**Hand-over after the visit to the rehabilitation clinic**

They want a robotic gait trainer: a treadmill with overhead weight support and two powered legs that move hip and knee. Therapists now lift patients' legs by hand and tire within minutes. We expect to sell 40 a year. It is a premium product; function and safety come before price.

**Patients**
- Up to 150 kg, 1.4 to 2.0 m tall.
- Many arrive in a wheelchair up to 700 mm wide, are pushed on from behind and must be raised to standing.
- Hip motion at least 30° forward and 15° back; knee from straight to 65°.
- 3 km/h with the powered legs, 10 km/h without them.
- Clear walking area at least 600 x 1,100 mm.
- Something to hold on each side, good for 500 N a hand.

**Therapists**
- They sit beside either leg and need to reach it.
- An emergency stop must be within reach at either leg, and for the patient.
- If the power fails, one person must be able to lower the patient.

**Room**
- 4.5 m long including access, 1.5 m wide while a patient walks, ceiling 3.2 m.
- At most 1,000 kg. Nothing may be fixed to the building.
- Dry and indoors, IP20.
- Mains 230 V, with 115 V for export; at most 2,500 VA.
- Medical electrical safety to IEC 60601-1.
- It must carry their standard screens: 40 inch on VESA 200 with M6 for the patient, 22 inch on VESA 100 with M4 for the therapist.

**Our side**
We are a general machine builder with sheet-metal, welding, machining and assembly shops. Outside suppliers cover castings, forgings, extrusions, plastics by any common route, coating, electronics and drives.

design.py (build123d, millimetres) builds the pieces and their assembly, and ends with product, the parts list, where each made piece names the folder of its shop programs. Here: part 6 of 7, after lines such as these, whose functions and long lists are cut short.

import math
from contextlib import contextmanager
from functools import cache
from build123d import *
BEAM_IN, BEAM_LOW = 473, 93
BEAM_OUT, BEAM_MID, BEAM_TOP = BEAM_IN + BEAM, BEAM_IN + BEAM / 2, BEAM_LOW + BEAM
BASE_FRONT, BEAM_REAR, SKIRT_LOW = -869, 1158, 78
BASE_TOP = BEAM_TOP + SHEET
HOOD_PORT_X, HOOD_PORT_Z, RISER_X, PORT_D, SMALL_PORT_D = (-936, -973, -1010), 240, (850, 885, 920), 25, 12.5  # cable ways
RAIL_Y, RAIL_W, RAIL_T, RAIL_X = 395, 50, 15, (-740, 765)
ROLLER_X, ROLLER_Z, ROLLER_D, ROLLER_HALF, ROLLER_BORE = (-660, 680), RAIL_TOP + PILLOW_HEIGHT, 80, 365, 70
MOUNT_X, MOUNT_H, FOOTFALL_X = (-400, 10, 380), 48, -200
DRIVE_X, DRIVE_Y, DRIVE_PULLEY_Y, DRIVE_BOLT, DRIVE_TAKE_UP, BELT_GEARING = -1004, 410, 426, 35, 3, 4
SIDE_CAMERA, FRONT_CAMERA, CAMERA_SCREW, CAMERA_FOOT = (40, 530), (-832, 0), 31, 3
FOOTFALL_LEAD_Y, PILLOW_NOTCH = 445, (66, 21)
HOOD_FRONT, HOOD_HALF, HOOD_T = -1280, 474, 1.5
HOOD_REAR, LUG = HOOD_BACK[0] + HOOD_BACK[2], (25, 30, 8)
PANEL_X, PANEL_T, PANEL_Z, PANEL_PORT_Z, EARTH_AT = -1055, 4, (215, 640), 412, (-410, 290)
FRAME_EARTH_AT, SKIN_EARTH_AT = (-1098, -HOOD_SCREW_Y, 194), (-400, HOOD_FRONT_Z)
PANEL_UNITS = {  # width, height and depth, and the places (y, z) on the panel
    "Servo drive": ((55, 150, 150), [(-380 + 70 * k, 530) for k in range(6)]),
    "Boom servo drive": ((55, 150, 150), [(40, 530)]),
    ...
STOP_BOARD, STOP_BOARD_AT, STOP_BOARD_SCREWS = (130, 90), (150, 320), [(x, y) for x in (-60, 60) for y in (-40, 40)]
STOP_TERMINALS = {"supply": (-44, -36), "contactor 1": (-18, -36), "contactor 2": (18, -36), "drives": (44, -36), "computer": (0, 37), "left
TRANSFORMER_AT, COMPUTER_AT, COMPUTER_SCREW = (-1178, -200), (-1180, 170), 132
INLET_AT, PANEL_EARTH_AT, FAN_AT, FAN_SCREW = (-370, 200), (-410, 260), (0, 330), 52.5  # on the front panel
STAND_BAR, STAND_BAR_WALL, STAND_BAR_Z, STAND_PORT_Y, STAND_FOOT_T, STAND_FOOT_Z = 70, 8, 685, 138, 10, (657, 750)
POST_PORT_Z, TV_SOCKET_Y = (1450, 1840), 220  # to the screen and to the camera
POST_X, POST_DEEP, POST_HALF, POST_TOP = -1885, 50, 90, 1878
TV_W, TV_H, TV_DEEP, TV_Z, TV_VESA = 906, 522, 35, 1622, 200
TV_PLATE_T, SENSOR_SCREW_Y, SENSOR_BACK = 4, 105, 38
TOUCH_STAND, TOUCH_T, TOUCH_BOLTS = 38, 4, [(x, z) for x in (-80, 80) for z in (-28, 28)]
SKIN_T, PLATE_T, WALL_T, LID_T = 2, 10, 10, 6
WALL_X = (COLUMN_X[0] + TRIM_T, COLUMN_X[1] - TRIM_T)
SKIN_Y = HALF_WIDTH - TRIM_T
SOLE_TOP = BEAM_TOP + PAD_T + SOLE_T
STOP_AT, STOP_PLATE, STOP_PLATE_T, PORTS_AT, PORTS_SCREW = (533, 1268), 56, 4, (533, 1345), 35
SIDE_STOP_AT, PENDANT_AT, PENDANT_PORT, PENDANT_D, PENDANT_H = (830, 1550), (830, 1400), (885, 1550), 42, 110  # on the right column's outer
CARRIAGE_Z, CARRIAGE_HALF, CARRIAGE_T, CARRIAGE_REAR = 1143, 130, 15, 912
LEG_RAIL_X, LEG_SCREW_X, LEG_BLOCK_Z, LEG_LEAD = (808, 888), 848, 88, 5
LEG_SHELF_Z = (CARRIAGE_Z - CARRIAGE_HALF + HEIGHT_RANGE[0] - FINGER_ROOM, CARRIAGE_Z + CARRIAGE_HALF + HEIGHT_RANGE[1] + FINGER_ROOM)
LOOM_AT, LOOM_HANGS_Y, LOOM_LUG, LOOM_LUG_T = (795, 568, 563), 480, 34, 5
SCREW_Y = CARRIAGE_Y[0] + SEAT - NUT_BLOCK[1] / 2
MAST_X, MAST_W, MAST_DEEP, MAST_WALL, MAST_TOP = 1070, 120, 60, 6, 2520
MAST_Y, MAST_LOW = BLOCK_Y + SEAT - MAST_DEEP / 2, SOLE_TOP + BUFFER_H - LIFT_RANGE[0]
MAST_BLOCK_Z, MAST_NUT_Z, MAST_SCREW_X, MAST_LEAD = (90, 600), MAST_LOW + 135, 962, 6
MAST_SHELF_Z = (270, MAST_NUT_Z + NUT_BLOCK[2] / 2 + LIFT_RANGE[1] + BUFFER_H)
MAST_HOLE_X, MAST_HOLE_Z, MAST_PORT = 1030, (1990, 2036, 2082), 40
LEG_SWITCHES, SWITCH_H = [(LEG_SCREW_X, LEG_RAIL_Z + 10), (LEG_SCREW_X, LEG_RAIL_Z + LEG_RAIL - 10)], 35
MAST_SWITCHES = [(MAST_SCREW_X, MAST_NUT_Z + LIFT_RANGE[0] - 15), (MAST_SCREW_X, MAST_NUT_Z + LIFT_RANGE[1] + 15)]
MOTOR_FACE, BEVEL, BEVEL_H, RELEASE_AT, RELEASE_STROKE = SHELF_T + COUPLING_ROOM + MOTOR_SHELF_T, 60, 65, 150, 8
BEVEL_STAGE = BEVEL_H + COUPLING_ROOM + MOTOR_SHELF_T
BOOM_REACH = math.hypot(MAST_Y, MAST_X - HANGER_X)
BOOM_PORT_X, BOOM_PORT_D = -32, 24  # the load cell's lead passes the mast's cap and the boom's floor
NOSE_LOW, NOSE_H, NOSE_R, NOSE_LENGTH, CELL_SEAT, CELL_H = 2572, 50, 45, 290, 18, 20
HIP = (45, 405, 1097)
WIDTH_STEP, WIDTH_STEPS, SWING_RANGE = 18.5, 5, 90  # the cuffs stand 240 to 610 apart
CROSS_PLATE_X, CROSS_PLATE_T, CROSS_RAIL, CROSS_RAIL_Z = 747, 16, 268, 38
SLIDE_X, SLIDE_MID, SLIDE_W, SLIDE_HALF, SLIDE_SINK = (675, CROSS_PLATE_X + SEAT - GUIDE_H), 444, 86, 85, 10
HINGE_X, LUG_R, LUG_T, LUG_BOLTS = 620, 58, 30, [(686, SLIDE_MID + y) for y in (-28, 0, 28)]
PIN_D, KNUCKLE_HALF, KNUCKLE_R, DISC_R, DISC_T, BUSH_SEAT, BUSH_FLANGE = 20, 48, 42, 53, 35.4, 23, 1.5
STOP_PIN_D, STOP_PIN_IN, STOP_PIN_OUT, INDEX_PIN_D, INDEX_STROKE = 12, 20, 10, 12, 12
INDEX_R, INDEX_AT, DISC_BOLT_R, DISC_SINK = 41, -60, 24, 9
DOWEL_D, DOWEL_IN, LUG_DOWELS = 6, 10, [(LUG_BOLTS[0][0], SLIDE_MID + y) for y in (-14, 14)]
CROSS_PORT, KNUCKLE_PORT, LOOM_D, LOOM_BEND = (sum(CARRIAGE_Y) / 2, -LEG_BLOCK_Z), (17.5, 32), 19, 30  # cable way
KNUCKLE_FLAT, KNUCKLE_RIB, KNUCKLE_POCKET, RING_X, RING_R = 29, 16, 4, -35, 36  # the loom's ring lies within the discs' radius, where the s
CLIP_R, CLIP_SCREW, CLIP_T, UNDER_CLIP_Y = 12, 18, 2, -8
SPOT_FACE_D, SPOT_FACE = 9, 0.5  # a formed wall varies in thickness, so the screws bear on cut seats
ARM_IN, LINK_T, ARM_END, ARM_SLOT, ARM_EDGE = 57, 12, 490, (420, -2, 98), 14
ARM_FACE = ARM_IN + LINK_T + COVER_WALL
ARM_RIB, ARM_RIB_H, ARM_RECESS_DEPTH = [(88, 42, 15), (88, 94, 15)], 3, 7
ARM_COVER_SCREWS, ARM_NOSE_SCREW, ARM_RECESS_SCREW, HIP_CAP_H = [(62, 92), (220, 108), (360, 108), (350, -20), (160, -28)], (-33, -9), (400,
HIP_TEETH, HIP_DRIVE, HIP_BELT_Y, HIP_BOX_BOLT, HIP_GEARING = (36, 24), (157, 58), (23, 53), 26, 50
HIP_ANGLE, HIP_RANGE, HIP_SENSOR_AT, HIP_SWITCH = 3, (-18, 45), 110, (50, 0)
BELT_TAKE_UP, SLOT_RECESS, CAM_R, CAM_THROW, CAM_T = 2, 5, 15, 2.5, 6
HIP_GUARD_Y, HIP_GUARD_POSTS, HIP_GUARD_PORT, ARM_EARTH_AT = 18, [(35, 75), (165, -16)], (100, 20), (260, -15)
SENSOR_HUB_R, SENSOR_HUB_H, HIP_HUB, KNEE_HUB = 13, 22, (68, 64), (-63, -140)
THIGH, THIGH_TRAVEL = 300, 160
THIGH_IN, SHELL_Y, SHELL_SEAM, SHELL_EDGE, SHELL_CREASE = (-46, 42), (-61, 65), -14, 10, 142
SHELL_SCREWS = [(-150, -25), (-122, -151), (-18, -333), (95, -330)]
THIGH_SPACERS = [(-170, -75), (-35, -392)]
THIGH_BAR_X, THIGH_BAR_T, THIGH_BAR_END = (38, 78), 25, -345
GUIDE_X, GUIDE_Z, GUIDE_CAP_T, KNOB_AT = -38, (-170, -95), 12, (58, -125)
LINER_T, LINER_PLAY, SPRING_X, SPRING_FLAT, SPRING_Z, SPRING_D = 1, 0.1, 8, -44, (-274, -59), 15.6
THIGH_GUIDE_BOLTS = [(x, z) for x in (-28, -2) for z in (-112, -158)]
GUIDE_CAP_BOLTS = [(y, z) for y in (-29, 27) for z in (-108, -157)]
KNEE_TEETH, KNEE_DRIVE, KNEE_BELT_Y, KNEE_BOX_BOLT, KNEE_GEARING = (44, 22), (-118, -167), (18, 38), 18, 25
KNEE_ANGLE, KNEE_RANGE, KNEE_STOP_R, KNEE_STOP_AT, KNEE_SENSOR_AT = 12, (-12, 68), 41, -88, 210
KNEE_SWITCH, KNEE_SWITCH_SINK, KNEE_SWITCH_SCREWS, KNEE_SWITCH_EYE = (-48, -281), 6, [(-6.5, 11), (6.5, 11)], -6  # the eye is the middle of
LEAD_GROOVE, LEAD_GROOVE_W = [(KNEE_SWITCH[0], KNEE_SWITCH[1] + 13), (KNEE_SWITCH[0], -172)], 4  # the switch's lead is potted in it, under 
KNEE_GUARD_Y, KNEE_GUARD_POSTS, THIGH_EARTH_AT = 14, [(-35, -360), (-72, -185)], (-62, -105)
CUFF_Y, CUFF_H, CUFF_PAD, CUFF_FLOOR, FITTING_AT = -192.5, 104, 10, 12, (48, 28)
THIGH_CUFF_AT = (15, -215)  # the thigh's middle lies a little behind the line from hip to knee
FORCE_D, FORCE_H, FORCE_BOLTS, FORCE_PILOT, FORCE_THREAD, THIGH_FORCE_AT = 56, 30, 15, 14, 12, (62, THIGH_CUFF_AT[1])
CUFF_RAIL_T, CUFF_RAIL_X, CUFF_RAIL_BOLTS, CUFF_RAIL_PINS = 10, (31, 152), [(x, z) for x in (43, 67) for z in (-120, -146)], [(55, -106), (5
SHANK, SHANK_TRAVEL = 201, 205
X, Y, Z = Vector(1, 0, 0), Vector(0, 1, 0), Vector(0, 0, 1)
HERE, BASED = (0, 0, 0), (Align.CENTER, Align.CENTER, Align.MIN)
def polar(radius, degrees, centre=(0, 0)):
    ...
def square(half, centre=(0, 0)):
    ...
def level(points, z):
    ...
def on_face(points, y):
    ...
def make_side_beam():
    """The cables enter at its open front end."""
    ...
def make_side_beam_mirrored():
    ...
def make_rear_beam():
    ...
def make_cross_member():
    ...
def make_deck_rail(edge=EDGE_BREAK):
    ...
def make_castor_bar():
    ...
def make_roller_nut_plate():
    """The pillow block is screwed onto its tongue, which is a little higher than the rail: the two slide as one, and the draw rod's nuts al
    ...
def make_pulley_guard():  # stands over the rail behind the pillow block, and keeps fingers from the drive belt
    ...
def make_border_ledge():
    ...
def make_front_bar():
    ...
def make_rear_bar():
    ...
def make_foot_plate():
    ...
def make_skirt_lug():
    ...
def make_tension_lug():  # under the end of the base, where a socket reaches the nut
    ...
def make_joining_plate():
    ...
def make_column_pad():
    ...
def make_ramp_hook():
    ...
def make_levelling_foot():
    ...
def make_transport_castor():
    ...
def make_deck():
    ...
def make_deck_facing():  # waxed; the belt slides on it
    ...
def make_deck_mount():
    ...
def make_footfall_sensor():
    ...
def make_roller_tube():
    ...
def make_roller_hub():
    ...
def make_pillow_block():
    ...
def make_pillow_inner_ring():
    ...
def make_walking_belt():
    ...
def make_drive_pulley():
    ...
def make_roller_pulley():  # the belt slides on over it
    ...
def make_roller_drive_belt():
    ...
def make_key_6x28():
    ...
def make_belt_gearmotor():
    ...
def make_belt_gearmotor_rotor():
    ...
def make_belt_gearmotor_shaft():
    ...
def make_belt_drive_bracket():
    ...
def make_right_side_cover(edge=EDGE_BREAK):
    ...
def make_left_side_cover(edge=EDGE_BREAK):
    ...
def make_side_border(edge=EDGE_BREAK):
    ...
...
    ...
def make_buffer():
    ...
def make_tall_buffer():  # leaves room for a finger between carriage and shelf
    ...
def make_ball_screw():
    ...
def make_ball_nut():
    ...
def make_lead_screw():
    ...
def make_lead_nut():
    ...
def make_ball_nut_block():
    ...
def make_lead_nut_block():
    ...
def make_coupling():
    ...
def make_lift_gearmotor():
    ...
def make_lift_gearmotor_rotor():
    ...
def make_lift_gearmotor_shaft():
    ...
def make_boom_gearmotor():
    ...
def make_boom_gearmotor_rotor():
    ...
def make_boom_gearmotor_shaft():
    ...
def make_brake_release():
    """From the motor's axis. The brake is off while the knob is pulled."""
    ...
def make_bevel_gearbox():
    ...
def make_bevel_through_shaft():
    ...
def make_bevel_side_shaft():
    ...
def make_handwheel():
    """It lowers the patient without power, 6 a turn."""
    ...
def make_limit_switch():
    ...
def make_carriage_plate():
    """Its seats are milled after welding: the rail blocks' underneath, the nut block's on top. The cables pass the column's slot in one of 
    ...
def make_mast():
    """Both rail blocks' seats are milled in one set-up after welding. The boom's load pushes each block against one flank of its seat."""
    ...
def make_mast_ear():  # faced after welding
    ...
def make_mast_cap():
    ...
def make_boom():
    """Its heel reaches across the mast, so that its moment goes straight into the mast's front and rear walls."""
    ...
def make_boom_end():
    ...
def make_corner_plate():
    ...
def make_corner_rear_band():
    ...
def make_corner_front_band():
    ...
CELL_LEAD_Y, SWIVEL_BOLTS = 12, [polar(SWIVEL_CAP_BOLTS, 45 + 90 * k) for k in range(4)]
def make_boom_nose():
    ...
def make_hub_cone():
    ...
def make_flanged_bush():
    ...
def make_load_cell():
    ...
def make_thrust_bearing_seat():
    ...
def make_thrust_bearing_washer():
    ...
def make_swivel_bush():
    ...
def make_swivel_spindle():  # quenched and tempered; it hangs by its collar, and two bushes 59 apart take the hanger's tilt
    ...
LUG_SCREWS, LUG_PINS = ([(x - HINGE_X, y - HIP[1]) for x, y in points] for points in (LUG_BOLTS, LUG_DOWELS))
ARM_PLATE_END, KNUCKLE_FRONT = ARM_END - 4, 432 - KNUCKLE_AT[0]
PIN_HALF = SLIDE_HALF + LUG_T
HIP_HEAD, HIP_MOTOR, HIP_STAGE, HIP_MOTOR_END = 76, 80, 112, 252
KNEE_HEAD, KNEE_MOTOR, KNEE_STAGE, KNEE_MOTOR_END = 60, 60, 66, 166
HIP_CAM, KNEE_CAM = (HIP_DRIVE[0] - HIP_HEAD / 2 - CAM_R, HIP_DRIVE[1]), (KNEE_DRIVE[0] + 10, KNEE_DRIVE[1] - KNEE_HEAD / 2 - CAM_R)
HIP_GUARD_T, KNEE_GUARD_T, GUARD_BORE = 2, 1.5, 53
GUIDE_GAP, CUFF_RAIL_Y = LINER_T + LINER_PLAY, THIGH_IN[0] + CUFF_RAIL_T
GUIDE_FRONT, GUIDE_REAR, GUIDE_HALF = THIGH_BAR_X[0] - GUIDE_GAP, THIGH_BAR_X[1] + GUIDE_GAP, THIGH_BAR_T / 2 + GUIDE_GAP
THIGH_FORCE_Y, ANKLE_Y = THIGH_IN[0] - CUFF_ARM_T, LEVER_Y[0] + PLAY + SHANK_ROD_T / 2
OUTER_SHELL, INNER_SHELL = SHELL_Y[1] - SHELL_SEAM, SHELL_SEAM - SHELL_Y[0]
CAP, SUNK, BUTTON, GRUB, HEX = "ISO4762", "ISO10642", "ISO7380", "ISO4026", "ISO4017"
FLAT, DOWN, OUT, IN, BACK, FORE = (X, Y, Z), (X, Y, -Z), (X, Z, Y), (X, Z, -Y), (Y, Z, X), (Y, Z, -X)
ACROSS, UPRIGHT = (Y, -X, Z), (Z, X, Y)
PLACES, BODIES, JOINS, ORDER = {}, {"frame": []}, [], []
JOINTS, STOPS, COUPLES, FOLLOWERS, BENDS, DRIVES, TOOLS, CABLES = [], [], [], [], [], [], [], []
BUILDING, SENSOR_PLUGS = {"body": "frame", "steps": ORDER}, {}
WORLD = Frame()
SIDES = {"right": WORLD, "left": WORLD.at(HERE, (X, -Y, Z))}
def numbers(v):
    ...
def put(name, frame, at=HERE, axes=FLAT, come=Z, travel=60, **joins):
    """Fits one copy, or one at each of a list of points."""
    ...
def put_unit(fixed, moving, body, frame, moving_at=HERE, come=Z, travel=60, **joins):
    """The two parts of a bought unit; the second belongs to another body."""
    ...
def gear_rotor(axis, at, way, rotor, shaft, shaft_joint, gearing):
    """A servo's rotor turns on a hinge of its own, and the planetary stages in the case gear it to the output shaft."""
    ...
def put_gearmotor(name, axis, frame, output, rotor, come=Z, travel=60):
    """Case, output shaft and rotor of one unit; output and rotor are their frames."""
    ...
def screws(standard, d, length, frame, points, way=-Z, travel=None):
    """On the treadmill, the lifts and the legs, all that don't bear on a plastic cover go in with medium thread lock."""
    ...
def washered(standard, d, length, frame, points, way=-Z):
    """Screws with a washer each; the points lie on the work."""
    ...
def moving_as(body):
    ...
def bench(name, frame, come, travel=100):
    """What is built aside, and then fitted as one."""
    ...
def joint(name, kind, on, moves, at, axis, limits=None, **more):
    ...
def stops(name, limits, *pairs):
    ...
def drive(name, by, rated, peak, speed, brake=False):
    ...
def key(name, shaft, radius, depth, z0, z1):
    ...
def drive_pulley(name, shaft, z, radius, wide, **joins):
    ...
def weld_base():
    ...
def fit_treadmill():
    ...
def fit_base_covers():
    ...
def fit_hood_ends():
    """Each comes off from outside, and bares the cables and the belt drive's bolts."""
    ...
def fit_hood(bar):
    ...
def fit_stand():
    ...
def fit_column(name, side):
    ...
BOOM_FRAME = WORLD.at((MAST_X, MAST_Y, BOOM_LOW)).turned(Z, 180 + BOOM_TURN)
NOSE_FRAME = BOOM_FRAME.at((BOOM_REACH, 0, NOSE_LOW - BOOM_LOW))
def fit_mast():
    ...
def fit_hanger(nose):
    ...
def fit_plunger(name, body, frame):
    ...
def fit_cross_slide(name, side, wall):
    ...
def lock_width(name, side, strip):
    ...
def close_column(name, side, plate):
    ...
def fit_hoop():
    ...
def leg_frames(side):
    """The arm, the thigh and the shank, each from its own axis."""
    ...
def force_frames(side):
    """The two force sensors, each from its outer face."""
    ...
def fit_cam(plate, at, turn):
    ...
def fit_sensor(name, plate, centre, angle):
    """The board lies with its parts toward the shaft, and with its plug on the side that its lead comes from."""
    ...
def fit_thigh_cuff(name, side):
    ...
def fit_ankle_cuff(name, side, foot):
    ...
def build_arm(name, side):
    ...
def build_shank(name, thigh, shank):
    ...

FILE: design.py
def build_thigh(name, side):
    _, thigh, shank = leg_frames(side)
    link, motor_body = f"{name} thigh", f"{name} knee motor"
    inner, outer = thigh.at((0, THIGH_IN[0], 0), IN), thigh.at((0, THIGH_IN[1], 0), OUT)
    put("Thigh plate", inner)
    put("Thigh spacer", thigh, on_face(THIGH_SPACERS, THIGH_IN[0]), OUT, Y, 100)
    back = thigh.at((KNEE_DRIVE[0], THIGH_IN[0], KNEE_DRIVE[1]), UPRIGHT)
    output, along = back.at((0, 0, KNEE_HEAD)), back.at((0, 0, KNEE_MOTOR / 2), BACK)
    case, out, servo_copy = put_gearmotor("Knee gearmotor", f"{name} knee", back, output, along, travel=100)
    screws(SUNK, 6, 25, inner, level(THIGH_SPACERS, LINK_T))
    washered(BUTTON, 5, 20, inner, level(square(KNEE_BOX_BOLT, KNEE_DRIVE), LINK_T - SLOT_RECESS))
    fit_cam(inner, KNEE_CAM, 0)
    put("Knee guard post", inner, level(KNEE_GUARD_POSTS, 0), DOWN, -Z, 100)
    put("Earth stud", inner, (*THIGH_EARTH_AT, 0), DOWN, -Z, 100)
    with moving_as(motor_body):
        key("Key 5x20", output, 7, 3, 3, 23)
        driver = drive_pulley("Knee drive pulley", output, 1, 7, 24, glue=out)  # slid on with retaining compound as at the hip, 170 N m here
    switch = inner.at((*KNEE_SWITCH, KNEE_SWITCH_SINK), DOWN)
    put("Knee limit switch", switch)
    screws(CAP, 3, 10, switch, level(KNEE_SWITCH_SCREWS, 5))
    put("Sensor hub", inner, (*KNEE_HUB, 0), DOWN, -Z, 100)
    with bench(f"{name} knee shaft", thigh, Y, 110):
        driven, foot = build_shank(name, thigh, shank)
    screws(BUTTON, 4, 8, thigh, on_face(KNEE_GUARD_POSTS, KNEE_GUARD_Y + KNEE_GUARD_T), -Y, 40)
    with bench(f"{name} guide", thigh, Z, 200):
        guide = put("Right thigh guide", thigh)
        put("End liner", thigh, (GUIDE_FRONT, 0, 0), BACK, X, glue=guide)
        for s in (-1, 1):
            put("Side liner", thigh, (0, s * GUIDE_HALF, 0), (X, Z, Y * -s), X, glue=guide)
        put("Dowel", thigh, on_face(CUFF_RAIL_PINS, CUFF_RAIL_Y + DOWEL_IN + 1), IN, -Y, 30, press=guide)
        put_unit("Gas spring", "Gas spring rod", f"{name} thigh bar", thigh.at((SPRING_X, 0, 0)), come=-Z, travel=150)
        put("Conduit fitting", thigh, (*FITTING_AT, GUIDE_Z[0]), come=-Z, travel=15)
    screws(SUNK, 6, 25, inner, level(THIGH_GUIDE_BOLTS, LINK_T))
    belt = put("Knee belt", thigh, (0, KNEE_BELT_Y[0], 0), OUT, None)
    put("Thigh plate", outer)
    screws(SUNK, 6, 25, outer, level(THIGH_GUIDE_BOLTS + THIGH_SPACERS, LINK_T))
    fit_sensor(f"{name} knee", outer, (0, -THIGH), KNEE_SENSOR_AT)
    joint(f"{name} knee", "hinge", link, f"{name} knee lever", shank.origin, -Y, KNEE_RANGE)
    joint(motor_body, "hinge", link, motor_body, output.origin, -Y)
    COUPLES.append({"follows": motor_body, "drive": f"{name} knee", "between": [driver, driven], "belt": belt})
    gear_rotor(f"{name} knee", along.origin, along.way(Z), servo_copy, out, motor_body, KNEE_GEARING)
    ratio = KNEE_GEARING * KNEE_TEETH[0] / KNEE_TEETH[1]
    drive(f"{name} knee", (case, servo_copy), 1.27 * ratio * 0.88, 75, 3000 * 6 / ratio)  # the peak is the drive's current limit
    return foot


def fit_leg(name, side, slide_block):
    arm, thigh, shank = leg_frames(side)
    hinge, slide = side.at((HINGE_X, HIP[1], CARRIAGE_Z)), f"{name} slide"
    low, high = hinge.at((0, 0, -SLIDE_HALF), DOWN), hinge.at((0, 0, SLIDE_HALF))
    with moving_as(slide):
        for end in (low, high):
            put("Dowel", end, level(LUG_PINS, -DOWEL_IN), travel=25, press=slide_block)
        with bench(f"{name} lower lug", low, Z):
            lug = put("Hinge lug", low)
            pin = put("Stop pin", low, (*polar(INDEX_R, INDEX_AT + 180), -STOP_PIN_OUT), come=-Z, press=lug)
        screws(CAP, 10, 40, low, level(LUG_SCREWS, LUG_T - 11), travel=70)
    with bench(f"{name} leg", side, [Z * 20, X * -150]):
        with moving_as(f"{name} arm"):
            discs, bar, ends = build_arm(name, side)
        with moving_as(f"{name} thigh"):
            with bench(f"{name} thigh", thigh, [Z * -15, X * -200]):
                foot = build_thigh(name, side)
            with bench(f"{name} guide cap", thigh, X, 30):
                cap = put("Guide cap", thigh, (GUIDE_REAR, 0, 0), BACK)
                put("End liner", thigh, (GUIDE_REAR, 0, 0), FORE, -X, glue=cap)
            screws(CAP, 6, 25, thigh, [(GUIDE_REAR + GUIDE_CAP_T, *p) for p in GUIDE_CAP_BOLTS], -X)
            inner, outer = thigh.at((0, SHELL_SEAM, 0), IN), thigh.at((0, SHELL_SEAM, 0), OUT)
            put("Right inner thigh shell", inner)
            screws(BUTTON, 4, 12, inner, level(SHELL_SCREWS, INNER_SHELL - SPOT_FACE))
            put("Shell spacer", thigh, on_face(SHELL_SCREWS, THIGH_IN[1] + LINK_T), OUT, Y, 20)
            put("Left outer thigh shell", outer, travel=100)
            screws(BUTTON, 4, 20, outer, level(SHELL_SCREWS, OUTER_SHELL - SPOT_FACE))
            knob = put("Thigh knob", thigh, (KNOB_AT[0], THIGH_BAR_T / 2, KNOB_AT[1]), OUT, Y)
        with moving_as(f"{name} arm"):
            for cover in (arm.at(HERE, IN), arm.at(HERE, OUT)):
                put("Shell spacer", cover, (*ARM_NOSE_SCREW, ARM_IN + LINK_T), travel=20)
                put("Arm cover", cover, travel=100)
                for length, points, proud in ((12, ARM_COVER_SCREWS, 0), (20, [ARM_NOSE_SCREW], HIP_CAP_H), (8, [ARM_RECESS_SCREW], -ARM_RECESS_DEPTH)):
                    screws(BUTTON, 4, length, cover, level(points, ARM_FACE + proud - SPOT_FACE))
        fit_thigh_cuff(name, side)
        cuff = fit_ankle_cuff(name, side, foot)
    with moving_as(slide):
        put("Hinge lug", high)
        put("Hinge pin", hinge, travel=2 * PIN_HALF + 10)
        screws(CAP, 10, 40, high, level(LUG_SCREWS, LUG_T - 11), travel=70)  # tightened with the pin in
        for lug in (low, high):
            put("End washer", lug, (0, 0, LUG_T), travel=20)
            screws(SUNK, 8, 20, lug, [(0, 0, LUG_T + 6)])
        index = fit_plunger(f"{name} index pin", slide, high.at((*polar(INDEX_R, INDEX_AT), LUG_T)))
    joint(f"{name} swing", "hinge", slide, f"{name} arm", hinge.origin, side.way(Y).cross(X), (0, SWING_RANGE), holds_by=[index, discs[0]], after={f"{name} index pin": INDEX_STROKE})
    stops(f"{name} swing", (0, SWING_RANGE), (discs[1], pin), (discs[1], pin))
    joint(f"{name} thigh length", "slide", f"{name} thigh bar", f"{name} thigh", thigh.point((KNOB_AT[0], 0, KNOB_AT[1])), thigh.way(-Z), (0, THIGH_TRAVEL), holds_by=[knob, bar])
    stops(f"{name} thigh length", (0, THIGH_TRAVEL), *[(cap, end) for end in ends])
    TOOLS.append({"on": cuff, "at": numbers(shank.point((0, CUFF_Y, -SHANK))), "payload_kg": 9})  # shank and foot of a 150 kg patient


# ---------------------------------------------------------------- cables
POWER_CABLE, PAIRS_CABLE, LIFT_CABLE, BELT_CABLE = 8, 6, 11, 13  # all screened, and made for flexing; the list of electrics has their cores
MAINS_CABLE, RAIL_CABLE, BRANCH_CABLE = 9, 7, 5  # under the hood: 2 x 2.5, 2 x 1.5 and 2 x 0.75
SCREEN_CABLE, SIGNAL_CABLE, LEAD, CONDUIT, LOOM, EARTH = 7, 5, 3, 21, "light grey plastic", "green rubber"
FRAME_STUD = Vector(FRAME_EARTH_AT) + Z * (LUG[2] + 5)
LIFT_SOCKET = MOTOR_FACE + 172
BEAM_WAYS = [BEAM_LOW + z for z in (67, 44, 21)]  # the heights of the three bundles in a side beam
LOOM_PLACES = {"hip power": (5.2, 144), "knee power": (5.2, -65), "hip encoder": (6.2, 69), "knee encoder": (6.2, -140), "signals": (6.2, 11), "earth": (1.3, 37)}  # radius and angle in the bundle
STOP_PLACE = (-2, 5.3)
CONDUIT_PLACES = {"knee power": (3.7, 0), "knee encoder": (4.6, 114), "signals": (4.6, -114), "earth": (6.8, 180)}
PANEL_FACE = PANEL_X - PANEL_T


def via(body, frame, *points, radius=0):
    return [(body, frame.point(p), radius) for p in points]


def cable(d, corners, finish="black rubber"):
    """Runs straight from corner to corner, and bends round each at its radius, or at three and a half diameters."""
    runs = [b[1] - a[1] for a, b in zip(corners, corners[1:])]
    backs = [0, *(max(c[2] or 3.5 * d, 3.1 * d) * math.tan(math.radians(a.get_angle(b) / 2)) for a, b, c in zip(runs, runs[1:], corners[1:])), 0]
    through = []
    for k, run in enumerate(runs):
        way, share = run.normalized(), min(1, run.length / (backs[k] + backs[k + 1] + 1))
        for (body, corner, _), along in ((corners[k], backs[k]), (corners[k + 1], -backs[k + 1])):
            through.append([body, numbers(corner + way * along * share), numbers(way)])
    CABLES.append({"d": d, "finish": finish, "through": through})


def beside(corners, shift):
    """The way of one cable in a bundle, which starts at shift from the bundle's middle."""
    ways, out = [(q[1] - p[1]).normalized() for p, q in zip(corners, corners[1:])], []
    for (body, point, radius), before, after in zip(corners, ways[:1] + ways, ways + ways[-1:]):
        at = shift - before * (shift.dot(before + after) / before.dot(before + after))
        inward = (after - before) / max((after - before).length, 1e-6)
        out.append((body, point + at, radius and radius - at.dot(inward) * (before + after).length / 2))
        shift = at - after * at.dot(after)
    return out


def socket_of(name, k=0, plug=0, aside=0):
    """The middle of a socket in the front of a unit on the electrical panel, and a point before it."""
    (_, h, deep), places = PANEL_UNITS[name]
    y, z = places[k]
    return [(PANEL_FACE - deep - out, y + aside, z + plug * h / 3) for out in (0, 24)]


def stop_terminal(name):
    """The plug in one of the stop board's terminals, and a point before it."""
    x, y = STOP_TERMINALS[name]
    return [(PANEL_FACE - 16 - out, STOP_BOARD_AT[0] + x, STOP_BOARD_AT[1] - y) for out in (0, 40)]


def from_drive(name, k=0, aside=0):
    """Down from a drive's motor terminals, to its port in the panel."""
    (_, h, _), places = PANEL_UNITS[name]
    y, z = places[k]
    return via("frame", WORLD, (PANEL_FACE - 60, y + aside, z - h / 2), (PANEL_FACE - 60, y + aside, PANEL_PORT_Z))


def from_computer(k, to_x=None):
    y, z = COMPUTER_AT[1] - 112 + 9 * (k % 5), 108 + 10 * (k // 5)
    return via("frame", WORLD, (COMPUTER_AT[0] + 85, y, z), *[(to_x, y, z)] * bool(to_x))


def through_beam(start, side, port, place_in_bundle, onward, rise=None):
    """Over the drive belt through a port in the hood frame, down under the hood's end, into the side beam, past its levelling foot, and up a riser or to the point rise."""
    x, z, (end, y) = HOOD_PORT_X[port], BEAM_WAYS[port], rise or (RISER_X[port], BEAM_MID)
    run = via("frame", side, (x, 0, HOOD_PORT_Z), (x, BEAM_MID, HOOD_PORT_Z), (x, BEAM_MID, z), (BASE_FRONT + 30, BEAM_MID, z), (-700, BEAM_MID - 26, z), (end - 220, BEAM_MID - 26, z), (end - 100, y, z), (end, y, z))
    (_, first, _), *rest = beside(run + onward, side.way((place_in_bundle[0], 0, place_in_bundle[1])))
    last = start[-1][1]
    return start + via("frame", WORLD, (first.X, last.Y, last.Z), (first.X, last.Y, first.Z)) + rest


def up_column(start, side, port, place_in_bundle, *points):
    return through_beam(start, side, port, place_in_bundle, via("frame", side, (RISER_X[port], BEAM_MID, SOLE_TOP + 35))) + via("frame", side, *points)


def loom_way(name, side):
    """The loom hangs in a loop from its lug to the carriage, passes the cross plate, and hangs in a second loop under the hinge, which takes up width and swing.
    It comes up on the side that opens. From there on three clips hold it to the knuckle, so that it turns with the leg and stays clear of the slide block."""
    hinge, (x, y, z), port_y, port_z = side.at((HINGE_X, HIP[1], CARRIAGE_Z)), LOOM_AT, CROSS_PORT[0], CARRIAGE_Z + CROSS_PORT[1]
    front, rear, lying, under, low = RING_X - RING_R, RING_X + RING_R, KNUCKLE_FLAT + CLIP_R, -KNUCKLE_HALF - CLIP_R, -185
    (into_y, into_z), out_x = KNUCKLE_PORT, CROSS_PLATE_X - LOOM_BEND
    way = via("frame", side, (RISER_X[0], BEAM_MID, SOLE_TOP + 40), (900, y, 330), (900, y, z + 45), (x, y, z + 45), (x, y, z - 20), radius=LOOM_BEND)
    way += via("frame", side, (x, y, 420), (x, LOOM_HANGS_Y, 420), radius=(y - LOOM_HANGS_Y) / 2 - 4)
    way += via(f"{name} carriage", side, (x + 4, LOOM_HANGS_Y, port_z), (x + 4, port_y, port_z), (out_x, port_y, port_z), radius=LOOM_BEND)
    way += via(f"{name} carriage", side, (out_x, port_y, CARRIAGE_Z + low), radius=55) + via(f"{name} arm", hinge, (front, -45, low), radius=55)
    ring_path = [(front, -45, under), (front, lying, under), (front, lying, RING_R), (rear, lying, RING_R), (rear, lying, -into_z), (-44, lying, -into_z), (-62, into_y, -into_z), (KNUCKLE_FRONT - 2, into_y, -into_z)]
    return way + via(f"{name} arm", hinge, *ring_path, radius=LOOM_BEND)


def wire_leg(name, side, drives):
    arm, thigh, shank = leg_frames(side)
    link, lower, way = f"{name} arm", f"{name} thigh", loom_way(name, side)
    exit_x, fitting = 115, Vector(*FITTING_AT, GUIDE_Z[0] - 14)
    loom = lambda core, start: through_beam(start, side, 0, polar(*LOOM_PLACES[core]), way)
    conduit = via(link, arm, (exit_x, 0, -25), (exit_x + 25, 0, -62), radius=60) + via(lower, thigh, (250, 85, -250), (165, 100, -378), (48, 100, -285), fitting, radius=70)
    into_conduit = via(link, arm, (235, 0, 5), (exit_x, 0, 5), radius=LOOM_BEND) + conduit[1:]
    to_thigh = lambda core: beside(into_conduit, side.way((0, *polar(*CONDUIT_PLACES[core]))))
    hip_hub, knee_hub = Vector(HIP_HUB[0], SENSOR_HUB_H - ARM_IN, HIP_HUB[1]), Vector(KNEE_HUB[0], THIGH_IN[0] + SENSOR_HUB_H, KNEE_HUB[1])
    hip_end, knee_end = HIP_DRIVE[0] + HIP_MOTOR_END, KNEE_DRIVE[1] + KNEE_MOTOR_END
    cable(CONDUIT, conduit)
    cable(POWER_CABLE, loom("hip power", from_drive("Servo drive", drives[0], -4)) + via(link, arm, (395, 24, 9), (318, 40, 4), (318, 32, HIP_DRIVE[1]), (hip_end - 49, 30, HIP_DRIVE[1])), LOOM)
    cable(PAIRS_CABLE, loom("hip encoder", from_drive("Servo drive", drives[0], 4)) + via(link, arm, (hip_end - 12, 32, 14), (hip_end - 12, 30, HIP_DRIVE[1] - 7)), LOOM)
    cable(POWER_CABLE, loom("knee power", from_drive("Servo drive", drives[1], -4)) + via(link, arm, (385, 16, 5)) + to_thigh("knee power") + via(lower, thigh, (-56, 24, -180), (-62, 21, -110), (KNEE_DRIVE[0] + 7, 21, knee_end - 46)), LOOM)
    cable(PAIRS_CABLE, loom("knee encoder", from_drive("Servo drive", drives[1], 4)) + via(link, arm, (385, 10, 5)) + to_thigh("knee encoder") + via(lower, thigh, (-52, 32, -179), (-56, 30, -100), (-100, 31, knee_end - 40), (KNEE_DRIVE[0] + 5, 24, knee_end - 17)), LOOM)
    cable(PAIRS_CABLE, loom("signals", from_computer(drives[0] % 2)) + via(link, arm, (385, 8, 9), (230, -14, 10), (100, -20, 10), (98, -20, 50), hip_hub + Y * 22, hip_hub), LOOM)
    arm_stud, thigh_stud = Vector(ARM_EARTH_AT[0], 5 - ARM_IN, ARM_EARTH_AT[1]), Vector(THIGH_EARTH_AT[0], THIGH_IN[0] + 5, THIGH_EARTH_AT[1])
    earth = via("frame", WORLD, FRAME_STUD, FRAME_STUD + Vector(10, 40, 0))
    cable(LEAD, loom("earth", earth) + via(link, arm, (385, 13, 10), (290, -20, -2), arm_stud + Y * 20, arm_stud), EARTH)
    cable(LEAD, via(link, arm, arm_stud, arm_stud + Y * 30) + to_thigh("earth") + via(lower, thigh, (-44, 38, -176), (-44, 36, -140), (-46, -10, -112), thigh_stud + Y * 15, thigh_stud), EARTH)
    cable(PAIRS_CABLE, via(link, arm, hip_hub, hip_hub + Y * 22, (92, -10, 40), (exit_x - 12, -5, 10)) + to_thigh("signals")[2:] + via(lower, thigh, (-46, 19, -178), (-50, 17, -150), knee_hub + Y * 22, knee_hub))
    guard_port = [(HIP_GUARD_PORT[0], y, HIP_GUARD_PORT[1]) for y in (-10, 38)]
    cable(LEAD, via(link, arm, hip_hub, hip_hub + Y * 13, *guard_port, (82, 40, 0), *on_face([HIP_SWITCH], 40), *on_face([HIP_SWITCH], 73)) + SENSOR_PLUGS[f"{name} hip"])
    cable(LEAD, via(link, arm, hip_hub - Z * SENSOR_HUB_R - Y * 5, (HIP_SWITCH[0], -40, 30), (HIP_SWITCH[0], -40, HIP_SWITCH[1] + 6)))
    cable(LEAD, via(lower, thigh, knee_hub, (-63, 36, -120), (-118, 36, -85), (-135, 58, -105), (-90, 58, -140)) + SENSOR_PLUGS[f"{name} knee"])
    groove = via(lower, thigh, *on_face(LEAD_GROOVE[::-1], THIGH_IN[0] - LEAD_GROOVE_W / 2 - 0.3))
    groove[0] = (lower, groove[0][1] * 0.9 + groove[1][1] * 0.1, 0)
    cable(LEAD, via(lower, thigh, knee_hub - Z * SENSOR_HUB_R - Y * 15, (LEAD_GROOVE[-1][0], THIGH_IN[0] + 5, LEAD_GROOVE[-1][1] + 6)) + groove)
    thigh_socket, ankle_socket = (via(f"{name} {body} cuff", frame, *[(FORCE_D / 2 + out, 0, FORCE_H / 2) for out in (20, 6)]) for body, frame in zip(("thigh", "ankle"), force_frames(side)))
    round_rail = via(lower, thigh, knee_hub, knee_hub + Y * 12, (-52, -19, -180), (70, -19, -180), (70, -34, -205), (70, -34, -228), (150, -34, -240))  # tied along the rail's edge
    cable(LEAD, round_rail + via(lower, thigh, (215, -34, -250), radius=25) + via(f"{name} thigh cuff", thigh, (215, THIGH_FORCE_Y - FORCE_H / 2, THIGH_CUFF_AT[1]), radius=25) + thigh_socket)
    lever = via(f"{name} knee lever", shank, (-34, -22, -8), (-26, -42, -35), (15, -42, -100), (15, -43, -152))
    spiral = [(f"{name} shank" if k > 10 else f"{name} knee lever", shank.point((x, -48 - 1.9 * k, z)), 0) for k in range(1, 19) for x, z in [polar(17, -90 * k, (0, -152))]]  # stretches with the shank
    cable(LEAD, via(lower, thigh, knee_hub, knee_hub + Y * 12, (-60, -19, -180), (-96, 8, -240), (-48, -19, -255)) + lever + spiral + ankle_socket)  # its bight pays out as the knee bends
    socket = Vector(LEG_SCREW_X + 37, SCREW_Y, LEG_SHELF_Z[0] - LIFT_SOCKET)
    cable(LIFT_CABLE, up_column(from_drive("Servo drive", drives[2]), side, 1, (-2, 0), socket - Z * 45, socket - Z * 9), "orange rubber")
    low, high = (z for _, z in LEG_SWITCHES)
    cable(LEAD, up_column(from_computer(2 + drives[0] % 2), side, 1, (2, -6.5), (911, 581, 330), (911, 581, low - 22), (LEG_SCREW_X, 581, low - 22), (LEG_SCREW_X, 581, low - 6)))
    cable(LEAD, via("frame", side, (LEG_SCREW_X, 581, low + 6), (LEG_SCREW_X, 581, high - 6)))


def wire_stops():
    right, left = SIDES.values()
    board = lambda name, y: via("frame", WORLD, *stop_terminal(name), (PANEL_FACE - 56, y, 195))
    cable(SIGNAL_CABLE, up_column(board("left button", 50), left, 2, (4, 1), (1070, STOP_AT[0], 400), (1070, *STOP_AT), (WALL_X[1] - 42, *STOP_AT)), "yellow rubber")
    (x, z), contacts, (port_x, port_z) = SIDE_STOP_AT, SKIN_Y - SKIN_T - 42, PENDANT_PORT
    cable(SIGNAL_CABLE, up_column(board("right buttons", 60), right, 2, STOP_PLACE, (919.5, 565, 330), (919.5, 565, z - 40), (890, contacts - 20, z), (x, contacts - 20, z), (x, contacts, z)), "yellow rubber")
    y, end = SKIN_Y + PENDANT_D / 2 + 1, PENDANT_AT[1] - PENDANT_H
    coil = [(*polar(25, 45 + 90 * k, (port_x - 8, y + 1)), port_z - 40 - 1.5 * k) for k in range(105)]
    inside = [(x + 17, contacts + 10, z), (port_x, contacts + 10, z), (port_x, y + 18, port_z)]
    cable(SIGNAL_CABLE, via("frame", right, *inside, *coil, (port_x - 17, y, end - 5), (port_x - 17, y, end - 45), (PENDANT_AT[0], y, end - 45), (PENDANT_AT[0], y, end)), "yellow rubber")

def wire_machine():
    right, left = SIDES.values()
    wire_leg("left", left, (0, 1, 2))
    wire_leg("right", right, (3, 4, 5))
    wire_stops()
    x, z = MAST_SCREW_X + 37, MAST_SHELF_Z[1] + BEVEL_STAGE + LIFT_SOCKET
    cable(LIFT_CABLE, up_column(from_drive("Boom servo drive"), right, 2, (0, -2.5), (919.5, 578, 330), (919.5, 578, z + 75), (x, 578, z + 75), (x, SCREW_Y, z + 75), (x, SCREW_Y, z + 9)), "orange rubber")
    low, high = (z for _, z in MAST_SWITCHES)
    cable(LEAD, up_column(from_computer(4), right, 2, (6, 2), (920, 535, 290), (930, 568, low), (MAST_SCREW_X - 6, 572, low)))
    cable(LEAD, via("frame", right, (MAST_SCREW_X, 581, low + 6), (MAST_SCREW_X, 581, high - 6)))
    x, port = MAST_X + MAST_W / 2 + 19, MAST_LOW + MAST_PORT
    loop = via("mast", right, (x, 572, 1020), (x, MAST_Y, 1020), (x, MAST_Y, port), (1100, MAST_Y, port))
    boom = via("mast", BOOM_FRAME, (BOOM_PORT_X, 0, -60), (BOOM_PORT_X, 0, 50), (BOOM_REACH - NOSE_LENGTH - 30, CELL_LEAD_Y, 80)) + via("mast", NOSE_FRAME, (-29, CELL_LEAD_Y, 35))
    cable(4, up_column(from_computer(5), right, 2, (3, 4.8), (917, 572, 262), (917, 572, 229), (x, 572, 229), (x, 572, 700)) + loop + boom)
    x, z = TOUCH_PORT
    cable(SCREEN_CABLE, up_column(from_computer(6), left, 2, (-4, 0), (x, 540, 400), (x, 540, z), (x, SKIN_Y + TOUCH_STAND, z)))
    cable(SIGNAL_CABLE, up_column(from_computer(12), left, 2, (1, -5), (1050, PORTS_AT[0], 400), (1050, *PORTS_AT), (WALL_X[1] - 40, *PORTS_AT)), "blue rubber")
    y = PANEL_UNITS["Belt servo drive"][1][0][0]
    cable(BELT_CABLE, from_drive("Belt servo drive") + via("frame", WORLD, (DRIVE_X, y, PANEL_PORT_Z), (DRIVE_X, DRIVE_Y - 260, 300), (DRIVE_X, DRIVE_Y - 260, ROLLER_Z + 67)), "orange rubber")
    for k, side in enumerate(SIDES.values()):
        cable(LEAD, from_computer(7 + k, -915) + via("frame", side, (-860, 380, 97), (-760, FOOTFALL_LEAD_Y, 97), (FOOTFALL_X, FOOTFALL_LEAD_Y, 97), (FOOTFALL_X, FOOTFALL_LEAD_Y, 122), (FOOTFALL_X, RAIL_Y + 14, 122)))
        cable(LEAD, through_beam(from_computer(9 + k), side, 2, (-6, 2.5), [], SIDE_CAMERA)[:-1] + via("frame", side, (*SIDE_CAMERA, BEAM_WAYS[2] + 2.5), (*SIDE_CAMERA, BASE_TOP + 6)))
    cable(LEAD, from_computer(11, -915) + via("frame", WORLD, (*FRONT_CAMERA, 128), (*FRONT_CAMERA, BASE_TOP + 6)))
    post = POST_X - POST_DEEP / 2

    def up_stand(start, b, aside=0):
        y, z = STAND_PORT_Y + aside, STAND_BAR_Z + 10 + b
        return via("frame", WORLD, *start, (-1170, y, z), (HOOD_FRONT - 20, y, z), (-1400, 122 + aside, 800 + b), (post + b + 15, 60 + aside, 1040 + b), (post + b, aside, 1150))

    to_screen = lambda b: via("frame", WORLD, (post + b, 0, POST_PORT_Z[0] - b), (post + b, TV_SOCKET_Y - 3 * b, POST_PORT_Z[0] - b), (POST_X + TV_PLATE_T + 10, TV_SOCKET_Y - 3 * b, POST_PORT_Z[0] - b))
    top = lambda y: [(-1170, y, 163), (-1170, 185, 260), (-1170, 189, 640)]
    cable(SIGNAL_CABLE, up_stand(top(170), 0) + to_screen(0))
    cable(SIGNAL_CABLE, up_stand([*socket_of("Circuit breakers", 0, -1, 25), (-1180, -90, 405), (-1165, 183, 405), (-1165, 183, 640)], 4.5) + to_screen(4.5))
    back, lens = POST_X - POST_DEEP - 40, TV_Z + SHELF_Z + 54
    to_camera = lambda b, y: via("frame", WORLD, (post + b, y, POST_PORT_Z[1]), (back, y, POST_PORT_Z[1]), (back, y, lens), (POST_X - SENSOR_BACK + 15, y, lens))
    cable(4, up_stand(top(185), -5) + to_camera(-5, 0))
    cable(LEAD, up_stand([*socket_of("Camera supply", plug=1), (-1165, 340, 400), (-1162, 192, 410), (-1162, 192, 640)], -3, 5) + to_camera(-3, 5))


def wire_hood():
    def wire(start, end, *between, d=BRANCH_CABLE, finish="black rubber"):
        cable(d, via("frame", WORLD, *start, *between, *end[::-1]), finish)

    def mains(*ends):
        """It leaves each terminal straight for four diameters, which its bend takes."""
        wire(*[[at, Vector(at) + (Vector(before) - Vector(at)).normalized() * 4 * MAINS_CABLE] for at, before in ends], d=MAINS_CABLE)

    behind = lambda at, deep, lift=0: [(HOOD_FRONT + HOOD_T + deep + out, at[0], at[1] + lift) for out in (0, 30)]
    transformer = lambda y: [(TRANSFORMER_AT[0], TRANSFORMER_AT[1] + y, 188 + up) for up in (0, 40)]
    computer = lambda y: [(-1215, COMPUTER_AT[1] + y, 163 + up) for up in (0, 40)]
    breaker = lambda k, plug: socket_of("Circuit breakers", 0, plug, 25 * (k - 1))
    fuse = lambda k: socket_of("Fuse block", 0, -1, 10 * k - 20)
    mains(behind(INLET_AT, 45), socket_of("Mains filter", plug=-1))
    stud = [(PANEL_FACE - 5 - out, *EARTH_AT) for out in (0, 30)]
    for start in (behind(INLET_AT, 45, 20), behind(PANEL_EARTH_AT, 8.5), [*behind(SKIN_EARTH_AT, 8.5), (-1245, -425, 410)], [FRAME_STUD, FRAME_STUD + Vector(-40, 10, 25)]):
        wire(start, stud, d=4, finish=EARTH)
    mains(socket_of("Mains filter", plug=1), socket_of("Inrush limiter", plug=1))
    mains(socket_of("Inrush limiter", plug=-1), transformer(-70))
    mains(transformer(60), socket_of("Terminal block", plug=-1))
    mains(socket_of("Terminal block", plug=1), breaker(1, 1))
    wire(breaker(0, -1), socket_of("Contactor", 0, -1), (-1185, -90, 275), d=RAIL_CABLE)
    wire(socket_of("Contactor", 0, 1), socket_of("Contactor", 1, 1), d=RAIL_CABLE)
    wire(socket_of("Contactor", 1, -1), socket_of("Servo drive", 4, -1), (-1210, -80, 330), (-1250, -100, 410), d=RAIL_CABLE)
    wire(breaker(1, -1), socket_of("Power supply", plug=-1), (-1215, -125, 400), (-1217, 200, 410))
    drives = [("Servo drive", k) for k in range(6)] + [("Boom servo drive", 0), ("Belt servo drive", 0)]
    for a, b in zip(drives, drives[1:]):
        wire(socket_of(*a, -1), socket_of(*b, -1), d=RAIL_CABLE)
        wire(socket_of(*a, 1), socket_of(*b, 1), d=4, finish="blue rubber")
        wire(socket_of(*a, 0.2), socket_of(*b, 0.2), d=4)
        wire(socket_of(*a, -0.2), socket_of(*b, -0.2), d=LEAD, finish="yellow rubber")
    wire(stud, socket_of("Servo drive", 0, -1, -12), (-1190, -410, 420), (-1245, -400, 430), d=4, finish=EARTH)
    wire(socket_of("Belt servo drive", 0, -1, 20), socket_of("Braking resistor"), (-1250, 330, 480), d=RAIL_CABLE)
    wire(computer(-60), socket_of("Boom servo drive", 0, 1, 12), (-1262, 85, 300), (-1262, 75, 560), d=4, finish="blue rubber")
    wire(socket_of("Power supply", plug=1), socket_of("Fuse block", plug=1), (-1210, 290, 420), d=RAIL_CABLE)
    wire(fuse(4), socket_of("Camera supply", plug=-1), d=LEAD)
    wire(fuse(3), computer(100))
    wire(fuse(2), socket_of("Belt servo drive", 0, 0.2, 20), (-1200, 260, 330), (-1262, 185, 430), d=4)
    wire(fuse(1), stop_terminal("supply"), (-1160, 200, 340), d=LEAD)
    wire(fuse(0), behind((FAN_AT[0] + 55, FAN_AT[1] + 45), 38), (-1190, 190, 330), d=LEAD)
    for k in range(2):
        wire(stop_terminal(f"contactor {k + 1}"), socket_of("Contactor", k, 0.4), (-1180, 60, 365 + 5 * k), d=4)
    wire(stop_terminal("drives"), socket_of("Belt servo drive", 0, -0.2, 20), (-1255, 190, 420), d=LEAD, finish="yellow rubber")
    wire(stop_terminal("computer"), computer(-90), d=4)


def lay_out():
    stand_bar = weld_base()
    fit_treadmill()
    fit_hood(stand_bar)
    fit_hood_ends()
    fit_stand()
    put("Platform", WORLD, (0, 0, BEAM_TOP))
    columns = {name: fit_column(name, side) for name, side in SIDES.items()}
    slides = {name: fit_cross_slide(name, side, columns[name][1]) for name, side in SIDES.items()}
    fit_hanger(fit_mast())
    fit_hoop()
    for name, side in SIDES.items():
        close_column(name, side, columns[name][0])
    fit_base_covers()
    for name, side in SIDES.items():
        fit_leg(name, side, slides[name][0])
        lock_width(name, side, slides[name][1])
    wire_machine()
    wire_hood()


if __name__ == "__main__":
    lay_out()
    assembly = Compound(children=[
        *[at * make_side_beam() for at in PLACES["Side beam"]],  # Side beam
        *[at * make_side_beam_mirrored() for at in PLACES["Side beam mirrored"]],  # Side beam mirrored
        *[at * make_rear_beam() for at in PLACES["Rear beam"]],  # Rear beam
        *[at * make_cross_member() for at in PLACES["Cross member"]],  # Cross member
        *[at * make_deck_rail() for at in PLACES["Deck rail"]],  # Deck rail
        *[at * make_castor_bar() for at in PLACES["Castor bar"]],  # Castor bar
        *[at * make_roller_nut_plate() for at in PLACES["Roller nut plate"]],  # Roller nut plate
        *[at * make_pulley_guard() for at in PLACES["Pulley guard"]],  # Pulley guard
        *[at * make_border_ledge() for at in PLACES["Border ledge"]],  # Border ledge
        *[at * make_front_bar() for at in PLACES["Front bar"]],  # Front bar
        *[at * make_rear_bar() for at in PLACES["Rear bar"]],  # Rear bar
        *[at * make_foot_plate() for at in PLACES["Foot plate"]],  # Foot plate
        *[at * make_skirt_lug() for at in PLACES["Skirt lug"]],  # Skirt lug
        *[at * make_tension_lug() for at in PLACES["Tension lug"]],  # Tension lug
        *[at * make_joining_plate() for at in PLACES["Joining plate"]],  # Joining plate
        *[at * make_column_pad() for at in PLACES["Column pad"]],  # Column pad
        *[at * make_ramp_hook() for at in PLACES["Ramp hook"]],  # Ramp hook
        *[at * make_levelling_foot() for at in PLACES["Levelling foot"]],  # Levelling foot
        *[at * make_transport_castor() for at in PLACES["Transport castor"]],  # Transport castor
        *[at * make_deck() for at in PLACES["Deck"]],  # Deck
        *[at * make_deck_facing() for at in PLACES["Deck facing"]],  # Deck facing
        *[at * make_deck_mount() for at in PLACES["Deck mount"]],  # Deck mount
        *[at * make_footfall_sensor() for at in PLACES["Footfall sensor"]],  # Footfall sensor
        *[at * make_roller_tube() for at in PLACES["Roller tube"]],  # Roller tube
        *[at * make_roller_hub() for at in PLACES["Roller hub"]],  # Roller hub
        *[at * make_pillow_block() for at in PLACES["Pillow block"]],  # Pillow block
        *[at * make_pillow_inner_ring() for at in PLACES["Pillow inner ring"]],  # Pillow inner ring
        *[at * make_walking_belt() for at in PLACES["Walking belt"]],  # Walking belt
        *[at * make_drive_pulley() for at in PLACES["Drive pulley"]],  # Drive pulley
        *[at * make_roller_pulley() for at in PLACES["Roller pulley"]],  # Roller pulley
        *[at * make_roller_drive_belt() for at in PLACES["Roller drive belt"]],  # Roller drive belt
        *[at * make_key_6x28() for at in PLACES["Key 6x28"]],  # Key 6x28
        *[at * make_belt_gearmotor() for at in PLACES["Belt gearmotor"]],  # Belt gearmotor
        *[at * make_belt_gearmotor_rotor() for at in PLACES["Belt gearmotor rotor"]],  # Belt gearmotor rotor
        *[at * make_belt_gearmotor_shaft() for at in PLACES["Belt gearmotor shaft"]],  # Belt gearmotor shaft
        *[at * make_belt_drive_bracket() for at in PLACES["Belt drive bracket"]],  # Belt drive bracket
        *[at * make_right_side_cover() for at in PLACES["Right side cover"]],  # Right side cover
        *[at * make_left_side_cover() for at in PLACES["Left side cover"]],  # Left side cover
        *[at * make_side_border() for at in PLACES["Side border"]],  # Side border
        *[at * make_end_border() for at in PLACES["End border"]],  # End border
        *[at * make_front_strip() for at in PLACES["Front strip"]],  # Front strip
        *[at * make_platform() for at in PLACES["Platform"]],  # Platform
        *[at * make_gait_camera() for at in PLACES["Gait camera"]],  # Gait camera
        *[at * make_ramp() for at in PLACES["Ramp"]],  # Ramp
        *[at * make_ramp_rib() for at in PLACES["Ramp rib"]],  # Ramp rib
        *[at * make_grip_strip() for at in PLACES["Grip strip"]],  # Grip strip
        *[at * make_hood_frame() for at in PLACES["Hood frame"]],  # Hood frame
        *[at * make_hood_floor() for at in PLACES["Hood floor"]],  # Hood floor
        *[at * make_hood_end_floor() for at in PLACES["Hood end floor"]],  # Hood end floor
        *[at * make_frame_lug() for at in PLACES["Frame lug"]],  # Frame lug
        *[at * make_stand_bar() for at in PLACES["Stand bar"]],  # Stand bar
        *[at * make_hood_skin() for at in PLACES["Hood skin"]],  # Hood skin
        *[at * make_service_panel() for at in PLACES["Service panel"]],  # Service panel
        *[at * make_hood_end_bracket() for at in PLACES["Hood end bracket"]],  # Hood end bracket
        *[at * make_electrical_panel() for at in PLACES["Electrical panel"]],  # Electrical panel
        *[at * make_servo_drive() for at in PLACES["Servo drive"]],  # Servo drive
        *[at * make_boom_servo_drive() for at in PLACES["Boom servo drive"]],  # Boom servo drive
        *[at * make_belt_servo_drive() for at in PLACES["Belt servo drive"]],  # Belt servo drive
        *[at * make_power_supply() for at in PLACES["Power supply"]],  # Power supply
        *[at * make_camera_supply() for at in PLACES["Camera supply"]],  # Camera supply
        *[at * make_contactor() for at in PLACES["Contactor"]],  # Contactor
        *[at * make_mains_filter() for at in PLACES["Mains filter"]],  # Mains filter
        *[at * make_inrush_limiter() for at in PLACES["Inrush limiter"]],  # Inrush limiter
        *[at * make_circuit_breakers() for at in PLACES["Circuit breakers"]],  # Circuit breakers
        *[at * make_fuse_block() for at in PLACES["Fuse block"]],  # Fuse block
        *[at * make_terminal_block() for at in PLACES["Terminal block"]],  # Terminal block
        *[at * make_braking_resistor() for at in PLACES["Braking resistor"]],  # Braking resistor
        *[at * make_isolating_transformer() for at in PLACES["Isolating transformer"]],  # Isolating transformer
        *[at * make_computer() for at in PLACES["Computer"]],  # Computer
        *[at * make_mains_inlet() for at in PLACES["Mains inlet"]],  # Mains inlet
        *[at * make_fan() for at in PLACES["Fan"]],  # Fan
        *[at * make_stop_board() for at in PLACES["Stop board"]],  # Stop board
        *[at * make_board_spacer() for at in PLACES["Board spacer"]],  # Board spacer
        *[at * make_stand_top() for at in PLACES["Stand top"]],  # Stand top
        *[at * make_stand_bottom() for at in PLACES["Stand bottom"]],  # Stand bottom
        *[at * make_stand_side() for at in PLACES["Stand side"]],  # Stand side
        *[at * make_stand_slot_wall() for at in PLACES["Stand slot wall"]],  # Stand slot wall
        *[at * make_stand_slot_end() for at in PLACES["Stand slot end"]],  # Stand slot end
        *[at * make_stand_foot() for at in PLACES["Stand foot"]],  # Stand foot
        *[at * make_screen_post() for at in PLACES["Screen post"]],  # Screen post
        *[at * make_screen_plate() for at in PLACES["Screen plate"]],  # Screen plate
        *[at * make_patient_screen() for at in PLACES["Patient screen"]],  # Patient screen
        *[at * make_depth_camera() for at in PLACES["Depth camera"]],  # Depth camera
        *[at * make_right_column_plate() for at in PLACES["Right column plate"]],  # Right column plate
        *[at * make_left_column_plate() for at in PLACES["Left column plate"]],  # Left column plate
        *[at * make_column_front_wall() for at in PLACES["Column front wall"]],  # Column front wall
        *[at * make_slot_brush() for at in PLACES["Slot brush"]],  # Slot brush
        *[at * make_loom_lug() for at in PLACES["Loom lug"]],  # Loom lug
        *[at * make_right_rear_wall() for at in PLACES["Right rear wall"]],  # Right rear wall
        *[at * make_left_rear_wall() for at in PLACES["Left rear wall"]],  # Left rear wall
        *[at * make_data_ports() for at in PLACES["Data ports"]],  # Data ports
        *[at * make_stop_button_plate() for at in PLACES["Stop button plate"]],  # Stop button plate
        *[at * make_column_sole() for at in PLACES["Column sole"]],  # Column sole
        *[at * make_cover_lug() for at in PLACES["Cover lug"]],  # Cover lug
        *[at * make_left_column_lid() for at in PLACES["Left column lid"]],  # Left column lid
        *[at * make_right_column_lid() for at in PLACES["Right column lid"]],  # Right column lid
        *[at * make_right_column_skin() for at in PLACES["Right column skin"]],  # Right column skin
        *[at * make_left_column_skin() for at in PLACES["Left column skin"]],  # Left column skin
        *[at * make_cable_door() for at in PLACES["Cable door"]],  # Cable door
        *[at * make_door_magnet() for at in PLACES["Door magnet"]],  # Door magnet
        *[at * make_name_plate() for at in PLACES["Name plate"]],  # Name plate
        *[at * make_column_inner_cover() for at in PLACES["Column inner cover"]],  # Column inner cover
        *[at * make_column_inner_strip() for at in PLACES["Column inner strip"]],  # Column inner strip
        *[at * make_outer_trim() for at in PLACES["Outer trim"]],  # Outer trim
        *[at * make_outer_trim_mirrored() for at in PLACES["Outer trim mirrored"]],  # Outer trim mirrored
        *[at * make_inner_trim() for at in PLACES["Inner trim"]],  # Inner trim
        *[at * make_stop_button() for at in PLACES["Stop button"]],  # Stop button
        *[at * make_stop_contacts() for at in PLACES["Stop contacts"]],  # Stop contacts
        *[at * make_stop_legend() for at in PLACES["Stop legend"]],  # Stop legend
        *[at * make_stop_pendant() for at in PLACES["Stop pendant"]],  # Stop pendant
        *[at * make_pendant_magnet() for at in PLACES["Pendant magnet"]],  # Pendant magnet
        *[at * make_touchscreen_bracket() for at in PLACES["Touchscreen bracket"]],  # Touchscreen bracket
        *[at * make_touchscreen() for at in PLACES["Touchscreen"]],  # Touchscreen
        *[at * make_hoop() for at in PLACES["Hoop"]],  # Hoop
        *[at * make_hoop_foot() for at in PLACES["Hoop foot"]],  # Hoop foot
        *[at * make_hoop_socket() for at in PLACES["Hoop socket"]],  # Hoop socket
        *[at * make_socket_cap() for at in PLACES["Socket cap"]],  # Socket cap
        *[at * make_leg_rail() for at in PLACES["Leg rail"]],  # Leg rail
        *[at * make_mast_rail() for at in PLACES["Mast rail"]],  # Mast rail
        *[at * make_cross_rail() for at in PLACES["Cross rail"]],  # Cross rail
        *[at * make_rail_block() for at in PLACES["Rail block"]],  # Rail block
        *[at * make_bearing_shelf() for at in PLACES["Bearing shelf"]],  # Bearing shelf
        *[at * make_motor_shelf() for at in PLACES["Motor shelf"]],  # Motor shelf
        *[at * make_lift_bearing_outer() for at in PLACES["Lift bearing outer"]],  # Lift bearing outer
        *[at * make_lift_bearing_inner() for at in PLACES["Lift bearing inner"]],  # Lift bearing inner
        *[at * make_foot_bearing_outer() for at in PLACES["Foot bearing outer"]],  # Foot bearing outer
        *[at * make_foot_bearing_inner() for at in PLACES["Foot bearing inner"]],  # Foot bearing inner
        *[at * make_buffer() for at in PLACES["Buffer"]],  # Buffer
        *[at * make_tall_buffer() for at in PLACES["Tall buffer"]],  # Tall buffer
        *[at * make_ball_screw() for at in PLACES["Ball screw"]],  # Ball screw
        *[at * make_ball_nut() for at in PLACES["Ball nut"]],  # Ball nut
        *[at * make_lead_screw() for at in PLACES["Lead screw"]],  # Lead screw
        *[at * make_lead_nut() for at in PLACES["Lead nut"]],  # Lead nut
        *[at * make_ball_nut_block() for at in PLACES["Ball nut block"]],  # Ball nut block
        *[at * make_lead_nut_block() for at in PLACES["Lead nut block"]],  # Lead nut block
        *[at * make_coupling() for at in PLACES["Coupling"]],  # Coupling
        *[at * make_lift_gearmotor() for at in PLACES["Lift gearmotor"]],  # Lift gearmotor
        *[at * make_lift_gearmotor_rotor() for at in PLACES["Lift gearmotor rotor"]],  # Lift gearmotor rotor
        *[at * make_lift_gearmotor_shaft() for at in PLACES["Lift gearmotor shaft"]],  # Lift gearmotor shaft
        *[at * make_boom_gearmotor() for at in PLACES["Boom gearmotor"]],  # Boom gearmotor
        *[at * make_boom_gearmotor_rotor() for at in PLACES["Boom gearmotor rotor"]],  # Boom gearmotor rotor
        *[at * make_boom_gearmotor_shaft() for at in PLACES["Boom gearmotor shaft"]],  # Boom gearmotor shaft
        *[at * make_brake_release() for at in PLACES["Brake release"]],  # Brake release
        *[at * make_bevel_gearbox() for at in PLACES["Bevel gearbox"]],  # Bevel gearbox
        *[at * make_bevel_through_shaft() for at in PLACES["Bevel through shaft"]],  # Bevel through shaft
        *[at * make_bevel_side_shaft() for at in PLACES["Bevel side shaft"]],  # Bevel side shaft
        *[at * make_handwheel() for at in PLACES["Handwheel"]],  # Handwheel
        *[at * make_limit_switch() for at in PLACES["Limit switch"]],  # Limit switch
        *[at * make_carriage_plate() for at in PLACES["Carriage plate"]],  # Carriage plate
        *[at * make_mast() for at in PLACES["Mast"]],  # Mast
        *[at * make_mast_ear() for at in PLACES["Mast ear"]],  # Mast ear
        *[at * make_mast_cap() for at in PLACES["Mast cap"]],  # Mast cap
        *[at * make_boom() for at in PLACES["Boom"]],  # Boom
        *[at * make_boom_end() for at in PLACES["Boom end"]],  # Boom end
        *[at * make_corner_plate() for at in PLACES["Corner plate"]],  # Corner plate
        *[at * make_corner_rear_band() for at in PLACES["Corner rear band"]],  # Corner rear band
        *[at * make_corner_front_band() for at in PLACES["Corner front band"]],  # Corner front band
        *[at * make_boom_nose() for at in PLACES["Boom nose"]],  # Boom nose
        *[at * make_hub_cone() for at in PLACES["Hub cone"]],  # Hub cone
        *[at * make_flanged_bush() for at in PLACES["Flanged bush"]],  # Flanged bush
        *[at * make_load_cell() for at in PLACES["Load cell"]],  # Load cell
        *[at * make_thrust_bearing_seat() for at in PLACES["Thrust bearing seat"]],  # Thrust bearing seat
        *[at * make_thrust_bearing_washer() for at in PLACES["Thrust bearing washer"]],  # Thrust bearing washer
        *[at * make_swivel_bush() for at in PLACES["Swivel bush"]],  # Swivel bush
        *[at * make_swivel_spindle() for at in PLACES["Swivel spindle"]],  # Swivel spindle
